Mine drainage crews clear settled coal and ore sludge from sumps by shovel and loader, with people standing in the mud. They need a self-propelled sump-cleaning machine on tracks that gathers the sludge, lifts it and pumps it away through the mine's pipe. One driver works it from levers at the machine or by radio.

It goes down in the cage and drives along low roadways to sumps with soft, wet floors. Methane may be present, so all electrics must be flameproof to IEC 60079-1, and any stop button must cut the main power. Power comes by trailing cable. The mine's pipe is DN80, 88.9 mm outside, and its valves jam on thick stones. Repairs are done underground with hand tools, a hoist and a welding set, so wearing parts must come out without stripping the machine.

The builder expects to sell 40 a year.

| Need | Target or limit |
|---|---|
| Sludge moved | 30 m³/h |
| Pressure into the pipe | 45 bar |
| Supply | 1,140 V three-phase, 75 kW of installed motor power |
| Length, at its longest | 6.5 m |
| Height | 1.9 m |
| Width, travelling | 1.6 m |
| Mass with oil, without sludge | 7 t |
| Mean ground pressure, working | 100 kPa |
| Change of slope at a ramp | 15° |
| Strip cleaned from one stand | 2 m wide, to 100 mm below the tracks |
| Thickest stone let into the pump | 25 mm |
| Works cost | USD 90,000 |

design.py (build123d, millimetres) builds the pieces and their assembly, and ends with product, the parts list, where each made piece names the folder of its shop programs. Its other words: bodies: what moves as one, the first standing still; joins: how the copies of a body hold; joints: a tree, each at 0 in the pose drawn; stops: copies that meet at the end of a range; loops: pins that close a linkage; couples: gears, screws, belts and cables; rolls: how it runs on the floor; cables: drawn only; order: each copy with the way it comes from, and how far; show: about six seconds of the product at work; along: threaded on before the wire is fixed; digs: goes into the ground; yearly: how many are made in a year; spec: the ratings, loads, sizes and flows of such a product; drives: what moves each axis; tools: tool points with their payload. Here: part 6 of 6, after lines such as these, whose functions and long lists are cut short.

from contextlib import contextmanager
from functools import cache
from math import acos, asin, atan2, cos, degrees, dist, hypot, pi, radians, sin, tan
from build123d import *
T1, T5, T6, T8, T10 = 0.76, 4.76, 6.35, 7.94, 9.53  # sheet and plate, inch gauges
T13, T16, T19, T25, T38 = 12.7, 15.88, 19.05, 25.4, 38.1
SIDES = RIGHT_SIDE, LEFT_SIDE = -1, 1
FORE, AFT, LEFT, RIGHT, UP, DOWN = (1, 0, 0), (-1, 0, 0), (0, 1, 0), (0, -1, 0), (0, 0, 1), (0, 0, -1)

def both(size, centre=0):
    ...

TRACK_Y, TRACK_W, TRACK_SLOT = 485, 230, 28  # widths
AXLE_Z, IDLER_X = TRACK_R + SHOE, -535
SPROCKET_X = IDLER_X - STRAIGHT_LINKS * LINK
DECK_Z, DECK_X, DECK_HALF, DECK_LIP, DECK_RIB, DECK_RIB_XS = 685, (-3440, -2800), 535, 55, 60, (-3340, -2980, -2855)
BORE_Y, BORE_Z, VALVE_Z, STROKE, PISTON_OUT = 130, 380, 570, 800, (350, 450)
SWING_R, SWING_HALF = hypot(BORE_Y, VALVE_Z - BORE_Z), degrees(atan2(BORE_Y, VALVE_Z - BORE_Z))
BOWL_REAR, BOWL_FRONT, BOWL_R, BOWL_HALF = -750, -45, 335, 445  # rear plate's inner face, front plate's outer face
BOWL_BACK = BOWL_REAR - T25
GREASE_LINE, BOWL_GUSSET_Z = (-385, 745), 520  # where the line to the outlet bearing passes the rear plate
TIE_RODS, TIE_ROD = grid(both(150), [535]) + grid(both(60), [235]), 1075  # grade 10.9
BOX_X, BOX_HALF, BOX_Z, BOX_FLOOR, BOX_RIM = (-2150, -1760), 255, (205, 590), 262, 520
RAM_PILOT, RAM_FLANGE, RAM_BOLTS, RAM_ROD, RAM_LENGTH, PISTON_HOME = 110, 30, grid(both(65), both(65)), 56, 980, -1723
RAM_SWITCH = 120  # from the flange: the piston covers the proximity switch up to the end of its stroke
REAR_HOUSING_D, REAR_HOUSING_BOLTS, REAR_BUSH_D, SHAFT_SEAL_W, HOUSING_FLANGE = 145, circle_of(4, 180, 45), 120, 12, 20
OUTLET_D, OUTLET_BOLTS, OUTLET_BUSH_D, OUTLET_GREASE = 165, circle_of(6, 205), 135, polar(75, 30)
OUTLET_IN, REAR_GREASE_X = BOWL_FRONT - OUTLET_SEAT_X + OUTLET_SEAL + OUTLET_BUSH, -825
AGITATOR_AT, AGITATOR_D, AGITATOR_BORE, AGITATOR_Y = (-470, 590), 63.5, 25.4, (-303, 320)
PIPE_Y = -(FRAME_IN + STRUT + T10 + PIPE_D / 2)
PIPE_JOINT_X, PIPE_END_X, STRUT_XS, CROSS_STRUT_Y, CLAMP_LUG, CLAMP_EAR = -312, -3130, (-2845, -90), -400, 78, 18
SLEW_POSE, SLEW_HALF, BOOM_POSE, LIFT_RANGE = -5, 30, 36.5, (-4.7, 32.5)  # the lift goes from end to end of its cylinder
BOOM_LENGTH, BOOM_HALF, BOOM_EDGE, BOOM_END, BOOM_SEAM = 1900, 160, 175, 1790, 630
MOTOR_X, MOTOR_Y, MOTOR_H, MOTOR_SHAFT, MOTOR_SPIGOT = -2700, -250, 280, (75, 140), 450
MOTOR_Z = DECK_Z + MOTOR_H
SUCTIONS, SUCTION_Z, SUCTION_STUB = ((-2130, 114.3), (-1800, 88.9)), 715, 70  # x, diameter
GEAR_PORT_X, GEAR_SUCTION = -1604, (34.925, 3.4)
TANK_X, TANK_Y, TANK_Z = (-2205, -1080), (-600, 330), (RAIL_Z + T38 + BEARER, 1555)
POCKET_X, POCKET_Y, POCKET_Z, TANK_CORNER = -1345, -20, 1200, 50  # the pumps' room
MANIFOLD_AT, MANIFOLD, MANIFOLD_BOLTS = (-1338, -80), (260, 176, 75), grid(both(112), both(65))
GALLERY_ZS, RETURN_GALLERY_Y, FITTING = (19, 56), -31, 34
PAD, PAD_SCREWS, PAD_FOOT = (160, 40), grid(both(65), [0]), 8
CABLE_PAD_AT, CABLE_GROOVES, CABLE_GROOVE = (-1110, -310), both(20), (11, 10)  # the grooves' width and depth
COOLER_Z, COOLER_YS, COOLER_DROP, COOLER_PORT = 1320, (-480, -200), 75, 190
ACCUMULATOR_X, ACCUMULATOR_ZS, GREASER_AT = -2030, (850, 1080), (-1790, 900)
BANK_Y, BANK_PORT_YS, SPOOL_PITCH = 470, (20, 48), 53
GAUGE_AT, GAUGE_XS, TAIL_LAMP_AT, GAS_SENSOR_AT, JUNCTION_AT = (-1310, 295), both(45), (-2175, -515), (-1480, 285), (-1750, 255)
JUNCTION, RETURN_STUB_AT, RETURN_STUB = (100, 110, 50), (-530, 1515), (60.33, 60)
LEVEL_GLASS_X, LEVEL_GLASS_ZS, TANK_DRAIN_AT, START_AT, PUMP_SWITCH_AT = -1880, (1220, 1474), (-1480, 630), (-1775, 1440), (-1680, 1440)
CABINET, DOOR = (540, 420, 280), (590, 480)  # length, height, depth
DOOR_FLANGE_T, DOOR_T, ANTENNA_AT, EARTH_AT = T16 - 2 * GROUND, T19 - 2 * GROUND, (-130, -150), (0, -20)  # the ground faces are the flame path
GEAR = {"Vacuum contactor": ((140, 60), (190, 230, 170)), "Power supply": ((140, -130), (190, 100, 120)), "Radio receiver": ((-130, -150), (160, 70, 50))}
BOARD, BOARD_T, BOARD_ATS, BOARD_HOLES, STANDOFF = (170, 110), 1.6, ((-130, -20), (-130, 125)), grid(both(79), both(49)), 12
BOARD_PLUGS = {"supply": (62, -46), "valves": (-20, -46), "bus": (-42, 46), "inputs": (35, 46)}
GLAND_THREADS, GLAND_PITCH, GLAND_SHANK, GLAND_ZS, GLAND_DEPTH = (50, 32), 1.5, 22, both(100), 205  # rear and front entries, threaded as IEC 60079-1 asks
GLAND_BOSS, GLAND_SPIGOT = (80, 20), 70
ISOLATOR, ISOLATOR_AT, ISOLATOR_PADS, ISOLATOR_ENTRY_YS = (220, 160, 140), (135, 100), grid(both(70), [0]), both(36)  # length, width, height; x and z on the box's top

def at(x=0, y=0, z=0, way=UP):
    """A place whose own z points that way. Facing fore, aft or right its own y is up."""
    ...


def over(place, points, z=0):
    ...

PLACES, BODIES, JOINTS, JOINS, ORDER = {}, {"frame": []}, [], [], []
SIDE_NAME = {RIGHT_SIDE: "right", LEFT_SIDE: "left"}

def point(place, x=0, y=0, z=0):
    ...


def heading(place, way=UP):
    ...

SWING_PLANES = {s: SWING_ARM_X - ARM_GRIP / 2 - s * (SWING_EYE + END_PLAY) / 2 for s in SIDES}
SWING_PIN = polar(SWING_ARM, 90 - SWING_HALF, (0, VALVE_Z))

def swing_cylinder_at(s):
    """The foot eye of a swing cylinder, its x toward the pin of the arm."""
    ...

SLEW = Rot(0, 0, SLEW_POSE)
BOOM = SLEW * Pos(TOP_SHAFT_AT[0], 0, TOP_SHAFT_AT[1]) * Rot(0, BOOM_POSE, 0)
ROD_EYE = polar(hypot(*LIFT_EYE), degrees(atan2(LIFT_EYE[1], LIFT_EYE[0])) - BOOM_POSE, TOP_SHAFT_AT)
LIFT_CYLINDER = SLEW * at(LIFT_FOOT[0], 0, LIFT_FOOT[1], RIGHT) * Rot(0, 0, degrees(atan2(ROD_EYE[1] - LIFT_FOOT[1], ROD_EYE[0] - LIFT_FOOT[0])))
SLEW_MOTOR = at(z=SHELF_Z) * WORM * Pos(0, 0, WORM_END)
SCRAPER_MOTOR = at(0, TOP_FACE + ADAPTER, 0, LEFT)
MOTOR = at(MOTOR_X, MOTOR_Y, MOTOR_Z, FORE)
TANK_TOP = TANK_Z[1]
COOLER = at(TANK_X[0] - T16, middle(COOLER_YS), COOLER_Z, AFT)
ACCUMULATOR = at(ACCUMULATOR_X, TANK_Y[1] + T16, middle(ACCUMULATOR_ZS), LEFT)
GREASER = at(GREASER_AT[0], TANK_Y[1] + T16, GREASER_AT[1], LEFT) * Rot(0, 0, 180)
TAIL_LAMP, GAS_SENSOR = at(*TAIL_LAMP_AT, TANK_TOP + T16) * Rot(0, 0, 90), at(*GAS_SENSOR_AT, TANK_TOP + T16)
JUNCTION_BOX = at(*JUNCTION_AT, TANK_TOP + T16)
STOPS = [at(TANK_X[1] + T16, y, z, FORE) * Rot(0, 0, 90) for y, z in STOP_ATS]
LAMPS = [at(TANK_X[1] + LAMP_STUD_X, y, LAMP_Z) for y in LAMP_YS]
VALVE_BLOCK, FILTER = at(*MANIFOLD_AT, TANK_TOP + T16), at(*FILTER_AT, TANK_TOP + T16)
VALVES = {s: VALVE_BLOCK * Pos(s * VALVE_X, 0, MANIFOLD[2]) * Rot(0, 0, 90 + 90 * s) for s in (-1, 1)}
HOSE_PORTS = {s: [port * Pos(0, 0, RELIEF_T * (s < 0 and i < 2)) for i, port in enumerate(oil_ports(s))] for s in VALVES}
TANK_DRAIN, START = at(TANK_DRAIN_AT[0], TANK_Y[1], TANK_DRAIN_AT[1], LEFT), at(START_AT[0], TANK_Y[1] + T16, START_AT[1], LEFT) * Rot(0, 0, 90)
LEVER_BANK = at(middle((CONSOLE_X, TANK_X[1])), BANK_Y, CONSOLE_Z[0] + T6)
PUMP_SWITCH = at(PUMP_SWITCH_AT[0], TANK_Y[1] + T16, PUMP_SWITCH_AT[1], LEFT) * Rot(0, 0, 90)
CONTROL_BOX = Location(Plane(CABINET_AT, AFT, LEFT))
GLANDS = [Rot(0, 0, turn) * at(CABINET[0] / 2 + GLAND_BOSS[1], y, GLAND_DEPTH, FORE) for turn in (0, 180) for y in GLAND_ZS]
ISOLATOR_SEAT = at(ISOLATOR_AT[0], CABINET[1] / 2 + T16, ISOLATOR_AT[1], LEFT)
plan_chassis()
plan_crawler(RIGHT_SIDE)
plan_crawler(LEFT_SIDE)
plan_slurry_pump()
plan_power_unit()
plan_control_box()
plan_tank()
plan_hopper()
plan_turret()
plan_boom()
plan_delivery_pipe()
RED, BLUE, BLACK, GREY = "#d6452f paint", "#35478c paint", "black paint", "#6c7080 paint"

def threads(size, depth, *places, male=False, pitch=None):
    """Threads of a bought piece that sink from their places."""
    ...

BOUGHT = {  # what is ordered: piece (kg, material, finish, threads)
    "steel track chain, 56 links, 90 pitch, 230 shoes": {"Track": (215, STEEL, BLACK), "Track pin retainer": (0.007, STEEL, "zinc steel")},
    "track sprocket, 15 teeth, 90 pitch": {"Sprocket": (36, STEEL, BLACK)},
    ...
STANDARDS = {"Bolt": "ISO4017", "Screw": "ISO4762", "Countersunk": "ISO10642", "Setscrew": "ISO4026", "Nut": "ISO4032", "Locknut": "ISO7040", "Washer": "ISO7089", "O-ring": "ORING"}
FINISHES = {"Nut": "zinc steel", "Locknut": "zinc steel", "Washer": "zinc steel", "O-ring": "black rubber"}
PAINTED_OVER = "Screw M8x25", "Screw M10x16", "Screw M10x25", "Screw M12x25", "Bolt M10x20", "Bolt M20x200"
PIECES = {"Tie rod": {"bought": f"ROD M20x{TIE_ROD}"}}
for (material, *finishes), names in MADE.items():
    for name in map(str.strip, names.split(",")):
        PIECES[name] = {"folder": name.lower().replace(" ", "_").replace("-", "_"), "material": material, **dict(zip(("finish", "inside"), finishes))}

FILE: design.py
for ordered, members in BOUGHT.items():
    for name, (kg, *more) in members.items():
        PIECES[name] = {"bought": ordered, "grams": round(1000 * kg), **dict(zip(("material", "finish", "threads"), more))}
for name in PLACES:
    kind, size, *_ = *name.split(), ""
    if kind in STANDARDS:
        PIECES[name] = {"bought": f"{STANDARDS[kind]} {size}", "finish": RED if name in PAINTED_OVER else FINISHES.get(kind, "blackened steel")}
        if kind == "O-ring":
            PIECES[name]["material"] = "rubber NBR"
PIECES["Nut M16 blackened"]["finish"] = "blackened steel"
PIECES["Bowl rear plate"]["threads"] = threads(20, T25, *over(at(z=T25), TIE_RODS))
PIECES["Take-up lug"]["threads"] = threads(20, T25, at(z=T25))


# ================================================================ hoses and cables
def run(diameter, *corners, finish="black rubber"):
    """A hose or cable through its corners, each rounded to 3.2 diameters. A corner moves with the body named after it, or else with the frame."""
    points, through = [Vector(corner[:3]) for corner in corners], []
    ways = [(b - a).normalized() for a, b in zip(points, points[1:])]
    for corner, here, before, after in zip(corners, points, ways[:1] + ways, ways + ways[-1:]):
        lead = 3.2 * diameter * tan(radians(before.get_angle(after)) / 2)
        for spot, way in [(here - before * lead, before), (here + after * lead, after)] if lead > 1 else [(here, after)]:
            through.append([corner[3] if len(corner) > 3 else "frame", [round(v, 1) for v in spot], [round(v, 4) for v in way]])
    return {"d": diameter, "finish": finish, "through": through}


def spool(number, port, level):
    """The first two corners of a hose that drops from a section of the lever bank to its level."""
    x, y, z = point(LEVER_BANK, SPOOL_PITCH * (number - 3.5), BANK_PORT_YS[port], -16)
    return (x, y, z), (x, y, level)


def on_body(body, place, *spots):
    return [(*point(place, *spot), body) for spot in spots]


def lead(port, length):
    """The first two corners of a hose that leaves a fitting of the manifold."""
    return point(VALVE_BLOCK * port, z=FITTING), point(VALVE_BLOCK * port, z=FITTING + length)


def wire(diameter, colour, *spots):
    """A wire inside the control box, its heights from the gear plate."""
    return run(diameter, *(point(CONTROL_BOX * Pos(0, 0, T10), *spot) for spot in spots), finish=f"{colour} plastic")


def onto(board, plug, height, offset=0):
    """The last two corners of a wire that drops from that height into a plug of a valve board."""
    x, y = BOARD_ATS[board][0] + BOARD_PLUGS[plug][0] + offset, BOARD_ATS[board][1] + BOARD_PLUGS[plug][1]
    return (x, y, height), (x, y, STANDOFF + BOARD_T + 10)


# Of the motor's 75 kW, the main pump's regulator lets it take 55 at most; scraper and agitator take 14 at their rated torques, or 16 with the scraper at 85 rpm, and the gear pump 3 on average.
# When main and feed pump together reach 71 kW, the regulator slows the rams.
# Main pump, up to 110 l/min or 290 bar: relief valve, rear valve, the rod sides of the rams. Their full sides are linked, so one ram pushes while the other draws.
# Gear pump, 37 l/min at 160 bar: accumulator, front valve, the two swing cylinders. Both valves return through the filter.
# Feed pump, load sensing, to 200 bar: lever bank, then tracks, agitator, lift, slew and scraper. It returns through the cooler, which takes the mine's water.
# Load-sense, case drain and make-up lines, and most of the hoses' clamps and end fittings, are left out
LANES, ON_LID, ON_PAD = [BANK_Y + y for y in BANK_PORT_YS], TANK_TOP + 6, TANK_TOP + T16 + CABLE_GROOVE[1] / 2
LOW, HIGH = (TANK_TOP + T16 + z for z in GALLERY_ZS)
RAM_PORT_X, RAM_END_X, RAM_PORT_Z, TRAVEL_PORT_X, TRAVEL_PORT_Y = BOX_X[0] - 90, BOX_X[0] - RAM_LENGTH + 50, BORE_Z + 74, SPROCKET_X - 76, TRACK_Y - 232
COOLER_IN, COOLER_OUT = (point(COOLER, x, -COOLER_DROP, 105) for x in both(COOLER_PORT))
(RAM_P, RAM_T, RAM_A, RAM_B), (SWING_P, SWING_T, SWING_A, SWING_B) = HOSE_PORTS.values()
RISER_X, CHARGE_Z, FILTER_INLET = TANK_X[1] + 17, point(ACCUMULATOR, 0, 285)[2], point(FILTER, 0, 125, 34)
OUTLET_NIPPLE = point(at(BOWL_FRONT, 0, VALVE_Z, FORE), *OUTLET_GREASE, HOUSING_FLANGE + 11)
HOSES = [
    *(run(d + 8, (x, MOTOR_Y + 97, SUCTION_Z), (x, POCKET_Y - 60, SUCTION_Z)) for x, d in SUCTIONS),
    run(38, *lead(RAM_P, 50), (-1720, 10, LOW - 3), (-1950, 10, LOW - 3), (-2275, 10, 1640), (-2245, 10, 900), (-2245, -122, 900)),
    run(32, *lead(RAM_T, 468), FILTER_INLET),
    run(25, *lead(RAM_A, 84), (RAM_PORT_X, 90, LOW), (RAM_PORT_X, 90, 560), (RAM_PORT_X, -BORE_Y, 560), (RAM_PORT_X, -BORE_Y, RAM_PORT_Z)),
    run(25, *lead(RAM_B, 117), (-1540, 160, HIGH), (-1680, 160, LOW + 6), (RAM_PORT_X, BORE_Y, LOW + 6), (RAM_PORT_X, BORE_Y, RAM_PORT_Z)),
    run(25, (RAM_END_X, -BORE_Y, RAM_PORT_Z), (RAM_END_X, -BORE_Y, 545), (RAM_END_X, BORE_Y, 545), (RAM_END_X, BORE_Y, RAM_PORT_Z)),
    run(22, *lead(SWING_A, 84), (-1035, 85, LOW), (-1035, 85, 900), (-1035, -420, 830), *on_body("right swing barrel", swing_cylinder_at(RIGHT_SIDE), (70, 130), (70, 42))),

    run(22, *lead(SWING_B, 77), (-1035, 120, HIGH), (-1035, 120, 860), *on_body("left swing barrel", swing_cylinder_at(LEFT_SIDE), (70, 150), (70, 42))),
    run(GEAR_SUCTION[0] + 8, (GEAR_PORT_X, MOTOR_Y + 107.5, MOTOR_Z), (GEAR_PORT_X, POCKET_Y - 60, MOTOR_Z)),
    run(19, (GEAR_PORT_X, -357, MOTOR_Z), (GEAR_PORT_X, -430, MOTOR_Z), (GEAR_PORT_X, -430, 565), (GEAR_PORT_X, 416, 565), (ACCUMULATOR_X, 416, 565), point(ACCUMULATOR, 0, 315, 70)),
    run(19, *lead(SWING_P, 111), (RISER_X, MANIFOLD_AT[1], 720), (RISER_X, 440, 720), (-1500, 440, CHARGE_Z), (ACCUMULATOR_X + 35, 440, CHARGE_Z)),
    run(19, *lead(SWING_T, 111), (RISER_X, MANIFOLD_AT[1] + RETURN_GALLERY_Y, CHARGE_Z), (RISER_X, 382, CHARGE_Z), (ACCUMULATOR_X + 35, 382, CHARGE_Z)),
    *(run(6, point(VALVE_BLOCK * port, 13.5 * s, 0, 6), (point(VALVE_BLOCK * port, z=6)[0], y, HIGH + 25), (GAUGE_AT[0] + x, 195, HIGH + 25), (GAUGE_AT[0] + x, 245, TANK_TOP + T38 - 14),
          (GAUGE_AT[0] + x, GAUGE_AT[1] - T38 / 2, TANK_TOP + T38 - 14)) for port, s, x, y in zip((RAM_P, SWING_P), (-1, 1), GAUGE_XS, (90, 90))),
    run(25, *spool(0, 0, 1077), (-2300, LANES[0], 1077), (-2300, -78, 1077), (-1800, -78, 1077), (-1800, -215, 1077)),
    run(25, *spool(0, 1, 1065), (-2300, LANES[1], 1065), (-2500, LANES[1], COOLER_IN[2]), (-2500, *COOLER_IN[1:]), COOLER_IN),
    run(44, COOLER_OUT, (-2665, *COOLER_OUT[1:]), (-2560, RETURN_STUB_AT[0], 1523), (-2360, RETURN_STUB_AT[0], 1535), (TANK_X[0] - RETURN_STUB[1], *RETURN_STUB_AT), finish="#3c3c42 rubber"),
    *(run(19, point(COOLER, -245, -COOLER_DROP + dz, 45), point(COOLER, -310, -COOLER_DROP + dz, 45), (-2400, -30, COOLER_IN[2] + dz), (-2400, y, COOLER_IN[2] + dz), (-2520, y, DECK_Z - 75), (DECK_X[0], y, DECK_Z - 75))
      for dz, y in ((-20, 450), (20, 478))),
    run(10, (ACCUMULATOR_X + 35, 411, CHARGE_Z + 20), (-1900, 411, CHARGE_Z + 20), (-1900, 411, GREASER_AT[1]), (GREASER_AT[0] - 45, 411, GREASER_AT[1])),
    run(8, point(GREASER, 0, -50, 62), (GREASER_AT[0], 408, 600), (-1200, 408, 600), (-1150, 408, 625), (-1000, 408, 625), (-1000, 200, VALVE_Z), (REAR_GREASE_X, 120, VALVE_Z), (REAR_GREASE_X, REAR_HOUSING_D / 2, VALVE_Z)),
    run(8, point(GREASER, -14, -50, 62), (GREASER_AT[0] + 14, 408, 612), (-1205, 408, 612), (-1155, 408, 645), (-1010, 408, 645), (-1010, 408, GREASE_LINE[1]), (-810, 408, GREASE_LINE[1]),
        (-810, *GREASE_LINE), (-730, *GREASE_LINE), (-640, -375, 728), (-470, -375, 750), (-280, -375, 742), (-200, -364, 778), (-32, -364, 778), (-32, -300, 740), (-32, 0, 740),
        (22, OUTLET_NIPPLE[1], 700), (22, *OUTLET_NIPPLE[1:]), OUTLET_NIPPLE),
    run(50, COOLER_OUT, (COOLER_OUT[0] - 125, *COOLER_OUT[1:]), finish="zinc steel"),  # ferrules
    *(run(29, *on_body(f"{SIDE_NAME[s]} swing barrel", swing_cylinder_at(s), (70, 42), (70, 92)), finish="zinc steel") for s in SIDES),
]
for port, (lane, s) in enumerate(zip(LANES, SIDES)):
    for number, side, level, cross in ((1, RIGHT_SIDE, 770, -2290), (2, LEFT_SIDE, 690, -2420)):
        x, y, z, drop = cross - 40 * port, side * TRAVEL_PORT_Y, AXLE_Z - 24 * s, -2580 - 50 * port
        HOSES.append(run(19, *spool(number, port, level), (x, lane, level), (x, y, level), (drop, y, 400), (drop, y, z), (TRAVEL_PORT_X, y, z)))
    loop = lane + 72  # the scraper's hoses hang in a loop that pays out as the boom slews and lifts
    HOSES += [run(19, *spool(3, port, AGITATOR_AT[1] + 38), (-650, lane + 16, AGITATOR_AT[1] + 38), (AGITATOR_AT[0] - 32, lane + 16, AGITATOR_AT[1] + 38)),
              run(19, *spool(4, port, 790), (-265 + 40 * port, lane, 790), (-265 + 40 * port, lane, 380), (-265 + 40 * port, 260, 200 + 30 * port), (-25, 260, 190 + 30 * port),
                  *on_body("lift barrel", LIFT_CYLINDER, (-60, 13 * s, -82), (60, 13 * s, -82))),
              run(19, *spool(5, port, 875 + 14 * s), (point(SLEW_MOTOR, 56 + 178 + 34 * port, 0, 120)[0], lane, 875 + 14 * s), point(SLEW_MOTOR, 56, -14 * s, 120)),
              run(25, *spool(6, port, 1080), (-650, lane, 1080), (-400, loop, 1080), (-400, loop, 700), (-150, loop, 700),
                  *on_body("boom", BOOM * SCRAPER_MOTOR, (0, 220, 155 + 30 * port), (0, 76, 155 + 30 * port)))]

# Supply: 1140 V three-phase and earth, 47 A, by the trailing cable to the isolator, and on through the lower rear gland to the contactor (80 A); from there through the upper rear gland to the motor.
# The door opens only with the isolator off, and then nothing in the box is live.
# Rail 24 V, 15 A: the power supply, fed from the contactor's line side. It feeds both valve boards, the radio receiver (RS-485 to the boards) and the junction box.
# Junction box, by the upper front gland: its fuses feed the three lamps (1.7 A), the methane sensor and the stop loop.
# Stop loop: 24 V through both stop switches, the methane sensor's relay, the start button and the radio's stop relay to the contactor's coil (0.5 A), which then holds itself.
# The radio's relay opens on the transmitter's stop button, and when the signal is lost.
# Opening the loop stops the motor and with it all oil; the accumulator dumps as the pump's pressure falls, and nothing starts again without the start button.
# Board 1, eight outputs of 1.25 A: the lever bank's solenoids for both tracks, slew and lift; lower front gland. The track brakes are released by the oil that drives them.
# Board 2, eight outputs: scraper and agitator solenoids (lower front gland); ram and S-tube valves, and the two proximity switches and the pump switch as inputs (junction box).
# After each start of the motor the pump switch must be turned to off before board 2 lets the rams move.
# A further input, from the stop loop behind the start button (junction box), tells board 2 whether the motor runs, as the board itself stays live after a stop.
BOX_GLANDS = [CONTROL_BOX * gland for gland in GLANDS]
JX, JY, JZ = point(JUNCTION_BOX, z=PAD_FOOT + 22)
J_REAR, J_FRONT, J_RIGHT, J_LEFT = *both(JUNCTION[0] / 2, JX), *both(JUNCTION[1] / 2, JY)
GLAND_Y, GLAND_X, INSIDE = point(BOX_GLANDS[0])[1], CABINET[0] / 2 + GLAND_BOSS[1] - GLAND_SHANK, GLAND_DEPTH - T10
GLAND_ENDS = [point(gland, z=-GLAND_SHANK) for gland in BOX_GLANDS]
ENTRIES = [CONTROL_BOX * ISOLATOR_SEAT * at(ISOLATOR[0] / 2 + 40, y, 95, FORE) for y in ISOLATOR_ENTRY_YS]
CONTACTOR_TOP, SUPPLY_TOP, RECEIVER_TOP = (size[2] for _, size in GEAR.values())
LEADS = [
    run(36, point(ENTRIES[1]), point(ENTRIES[1], z=200)),
    run(36, point(ENTRIES[0]), point(ENTRIES[0], z=250), (point(ENTRIES[0], z=250)[0], *GLAND_ENDS[0][1:]), GLAND_ENDS[0]),
    run(36, GLAND_ENDS[1], point(BOX_GLANDS[1], z=170), (point(BOX_GLANDS[1], z=170)[0], GLAND_Y, MOTOR_Z + 390), (MOTOR_X - 215, GLAND_Y, MOTOR_Z + 390), point(MOTOR, 185, 390, -215)),
    run(22, GLAND_ENDS[2], point(BOX_GLANDS[2], z=150), (point(BOX_GLANDS[2], z=150)[0], GLAND_Y, JZ), (-2300, JY + 30, JZ), (J_REAR, JY + 30, JZ)),
    run(22, GLAND_ENDS[3], point(BOX_GLANDS[3], z=220), (-2590, 560, 900), (-1830, 560, 900), (-1830, 560, 1350), (-1660, 385, 1360), point(LEVER_BANK, -SPOOL_PITCH * 2.5, -85, 154), point(LEVER_BANK, -SPOOL_PITCH * 2.5, -85, 75)),
    run(10, (JX - 35, J_RIGHT, JZ), (JX - 35, 150, ON_LID), (JX - 35, -230, ON_LID), (-2150, -230, ON_LID), (-2175, -400, 1610), point(TAIL_LAMP, 25, 0, 38)),
    run(10, (JX - 10, J_RIGHT, JZ), (JX - 10, 150, ON_LID), (JX - 10, -330, ON_LID), (-1190, -330, ON_LID), (-1145, -330, ON_PAD), (-1050, -330, ON_PAD), (-1010, -340, 1520), point(LAMPS[0], -35, 58, 95)),
    run(10, (JX + 15, J_RIGHT, JZ), (JX + 15, 150, ON_LID), (JX + 15, -290, ON_LID), (-1190, -290, ON_LID), (-1145, -290, ON_PAD), (-1035, -290, ON_PAD), (-1035, -290, 1440), (-1025, -462, 1370), (-1025, -462, 1160), point(STOPS[0], -120, 0, 45), point(STOPS[0], -52, 0, 45)),
    run(10, (JX + 25, J_LEFT, JZ), (JX + 25, 350, JZ), (-1035, 350, JZ), (-1035, 350, 1190), point(STOPS[1], -120, 0, 45), point(STOPS[1], -52, 0, 45)),
    run(10, (JX, J_LEFT, JZ), (JX, 370, JZ), (-1080, 370, JZ), (-1000, 370, 1520), point(LAMPS[1], -25, -58, 95)),
    run(10, (START_AT[0], J_LEFT, JZ), (*point(START, z=45)[:2], JZ), point(START, -52, 0, 45)),
    run(10, (JX + 35, J_LEFT, JZ + 18), (JX + 35, 345, JZ + 18), (*point(PUMP_SWITCH, z=45)[:2], JZ + 18), point(PUMP_SWITCH, -52, 0, 45)),
    run(10, (J_FRONT, GAS_SENSOR_AT[1], JZ + 10), point(GAS_SENSOR, -45, 0, 40)),
    *(run(10, (J_FRONT, y, JZ), (-1600, y, ON_LID), (MANIFOLD_AT[0] + 8 * s, y, ON_LID), (MANIFOLD_AT[0] + 8 * s, 50, ON_LID), (MANIFOLD_AT[0] + 8 * s, 30, point(VALVES[s], z=43)[2]),
          point(VALVES[s], 0, -55 * s, 65), point(VALVES[s], 0, -18 * s, 65)) for s, y in ((-1, 215), (1, 235))),
    *(run(8, (J_REAR, y, JZ), (-2225, y, JZ), (-2225, y, z), (BOX_X[0] - RAM_SWITCH, y, z - 20), (BOX_X[0] - RAM_SWITCH, s * BORE_Y, z - 20), (BOX_X[0] - RAM_SWITCH, s * BORE_Y, BORE_Z + 82)) for s, y, z in ((RIGHT_SIDE, 215, 640), (LEFT_SIDE, 235, 560))),
    *(wire(7, "brown", (GLAND_X, gland + dy, INSIDE), (x + 35, gland + dy, INSIDE), (x, y, INSIDE), (x, y, CONTACTOR_TOP)) for gland, y in zip(GLAND_ZS, (-25, 145)) for x, dy in ((95, -9), (140, 0), (185, 9))),
    *(wire(7, "#7ab82e", (GLAND_X, gland, INSIDE + 11), (0, gland, INSIDE + 11), (0, EARTH_AT[1] + 4 * s, 185), (0, EARTH_AT[1] + 4 * s, 11)) for gland, s in zip(GLAND_ZS, SIDES)),
    *(wire(4, "brown", (x, -33, CONTACTOR_TOP - 7), (x, -105, CONTACTOR_TOP - 7), (x, -105, SUPPLY_TOP)) for x in (94, 186)),
    *(wire(4, colour, (x, y, SUPPLY_TOP), (x, y, z + dz), (30, y, z + dz), *onto(board, "supply", z + dz, pin)) for colour, x, z, pin in (("red", 90, 137, -2.5), ("black", 190, 153, 2.5)) for board, y, dz in ((1, -149, 8), (0, -155, 0))),
    *(wire(4, colour, (x, -160, SUPPLY_TOP), (x, -160, INSIDE + 30 + dz), (-30, -120, INSIDE + 30 + dz), (-30, y, INSIDE + 30 + dz), (-200, y, INSIDE + 12), (-235, y, INSIDE + 8), (-GLAND_X, y, INSIDE + 8)) for colour, x, y, dz in (("red", 96, 97, -8), ("black", 184, 103, 2))),
    wire(5, "black", (90, -161, SUPPLY_TOP), (90, -161, 146), (-95, -161, 146), (-95, -150, RECEIVER_TOP)),
    *(wire(4, "blue", (x, -150, RECEIVER_TOP), (x, -150, z), *onto(board, "bus", z)) for board, x, z in ((1, -169, 91), (0, -163, 76))),
    wire(5, "black", (*ANTENNA_AT, RECEIVER_TOP - 14), (*ANTENNA_AT, 130), (-200, -170, 200), (*ANTENNA_AT, 250), (*ANTENNA_AT, CABINET[2] + DOOR_FLANGE_T - T10)),
    wire(12, "grey", (-GLAND_X, -106, INSIDE), (-205, -106, INSIDE), *onto(0, "valves", INSIDE, 10)),
    wire(8, "grey", (-GLAND_X, -92, INSIDE), (-222, -92, INSIDE), *onto(1, "valves", INSIDE, -30)),
    wire(10, "grey", (-GLAND_X, 94, INSIDE), (-210, 94, INSIDE), *onto(1, "valves", INSIDE, 20)),
    wire(6, "grey", (-GLAND_X, 112, INSIDE), (-210, 112, INSIDE), *onto(1, "inputs", INSIDE)),
    wire(4, "yellow", (-GLAND_X, 103, INSIDE), (-235, 103, INSIDE), (-144, 40, 170), (-144, -130, 170), (-144, -130, RECEIVER_TOP)),
    wire(4, "yellow", (-116, -130, RECEIVER_TOP), (-116, -130, 115), (-116, 30, 115), (25, 60, 131), (67, 60, 131)),
    wire(4, "black", (213, 20, 131), (232, 20, 131), (232, -161, 145), (190, -161, 145), (190, -161, SUPPLY_TOP)),
]
CABLES = HOSES + LEADS
product = {
    "name": "Tracked mine sump cleaner",
    "yearly": 40,
    "pieces": PIECES,
    "bodies": BODIES,
    "joins": JOINS,  # welds are MAG fillets; those of the S-tube, the swing anchors and the pistons' spacers go right through
    "joints": JOINTS,
    "stops": [{"joint": "turret", "at": end, "between": ["Turntable-1", "Slew stop-1"]} for end in both(SLEW_HALF, -SLEW_POSE)],
    "loops": [{"between": ["lift rod", "boom"], "at": point(SLEW, ROD_EYE[0], 0, ROD_EYE[1]), "axis": heading(SLEW, RIGHT)},
              *({"between": [f"{SIDE_NAME[s]} swing rod", "S-tube"], "at": [SWING_PLANES[s], *SWING_PIN], "axis": FORE} for s in SIDES)],
    "couples": [*({"follows": f"{SIDE_NAME[s]} idler", "drive": f"{SIDE_NAME[s]} sprocket", "between": [f"Idler-{i}", f"Sprocket-{i}"], "belt": f"Track-{i}"} for i, s in enumerate(SIDES, 1)),
                {"follows": "spirals", "drive": "scraper", "between": ["Chain wheel-3", "Chain wheel-1"], "belt": "Scraper chain-1"}],
    "rolls": {"along": FORE, "wheels": [[f"{SIDE_NAME[s]} sprocket", f"Sprocket-{i}"] for i, s in enumerate(SIDES, 1)]},
    # Turret and boom have no brake: the worm locks itself, and a load-holding valve holds the lift cylinder
    "drives": [*({"joint": f"{SIDE_NAME[s]} sprocket", "by": [f"Travel motor-{i}", f"Travel hub-{i}"], "rated": 3500, "peak": 4500, "speed": 66, "brake": True} for i, s in enumerate(SIDES, 1)),
               {"joint": "turret", "by": ["Slew housing-1", "Slew ring-1"], "rated": 6000, "peak": 8000, "speed": 8, "brake": True},
               {"joint": "boom", "by": ["Lift barrel-1", "Lift rod-1"], "rated": 45000, "peak": 56000, "speed": 4, "brake": True},
               {"joint": "scraper", "by": ["Scraper motor-1", "Scraper motor shaft-1"], "rated": 1100, "peak": 1370, "speed": 510},
               *({"joint": f"{SIDE_NAME[s]} piston", "by": [f"Ram barrel-{i}", f"Ram rod-{i}"], "rated": 157000, "peak": 172000, "speed": 340} for i, s in enumerate(SIDES, 1)),
               {"joint": "S-tube", "by": ["Swing barrel-1", "Swing rod-1"], "rated": 2500, "peak": 3200, "speed": 275},
               {"joint": "agitator", "by": ["Agitator motor-1", "Agitator motor shaft-1"], "rated": 400, "peak": 500, "speed": 180},
               {"joint": "motor shaft", "by": ["Motor-1", "Motor shaft-1"], "rated": 485, "peak": 1060, "speed": 8880}],
    "tools": [{"on": "Spiral tube-1", "at": point(BOOM, BOOM_LENGTH), "payload_kg": 60}],  # the sludge that the boom holds at one time
    "digs": ["Shroud-1", "Head end plate-1", "Head end plate-2"],
    "cables": CABLES,
    "order": ORDER,
    "show": [{"move": {"boom": 20, "motor shaft": 720}, "seconds": 1},
             {"move": {"roll": 300, "turret": 30, "motor shaft": 1440}, "seconds": 1.2},
             {"move": {"boom": 0, "scraper": 240, "agitator": 120, "right piston": 450, "left piston": -450, "motor shaft": 2160}, "seconds": 1.4},
             {"move": {"turret": 15, "scraper": 400, "agitator": 200, "S-tube": round(2 * SWING_HALF, 2), "motor shaft": 2520}, "seconds": 0.6},
             {"move": {"turret": -20, "scraper": 900, "agitator": 450, "right piston": -350, "left piston": 350, "motor shaft": 3600}, "seconds": 2.4},
             {"move": {"turret": 0, "boom": 8, "scraper": 1080, "agitator": 540, "S-tube": 0, "motor shaft": 4320}, "seconds": 0.8}],
    "spec": {"grams": 5500000, "volts": 1140, "watts": 75000,
             "use": "vehicle, wet", "rpm": 1480,
             "flows": [{"of": "sludge", "bar": 45, "in": [BOWL_BACK - 40, -BORE_Y, BORE_Z], "out": [PIPE_END_X + 10, PIPE_Y, VALVE_Z], "open": {"S-tube": 0}, "bore": 75}]},
}
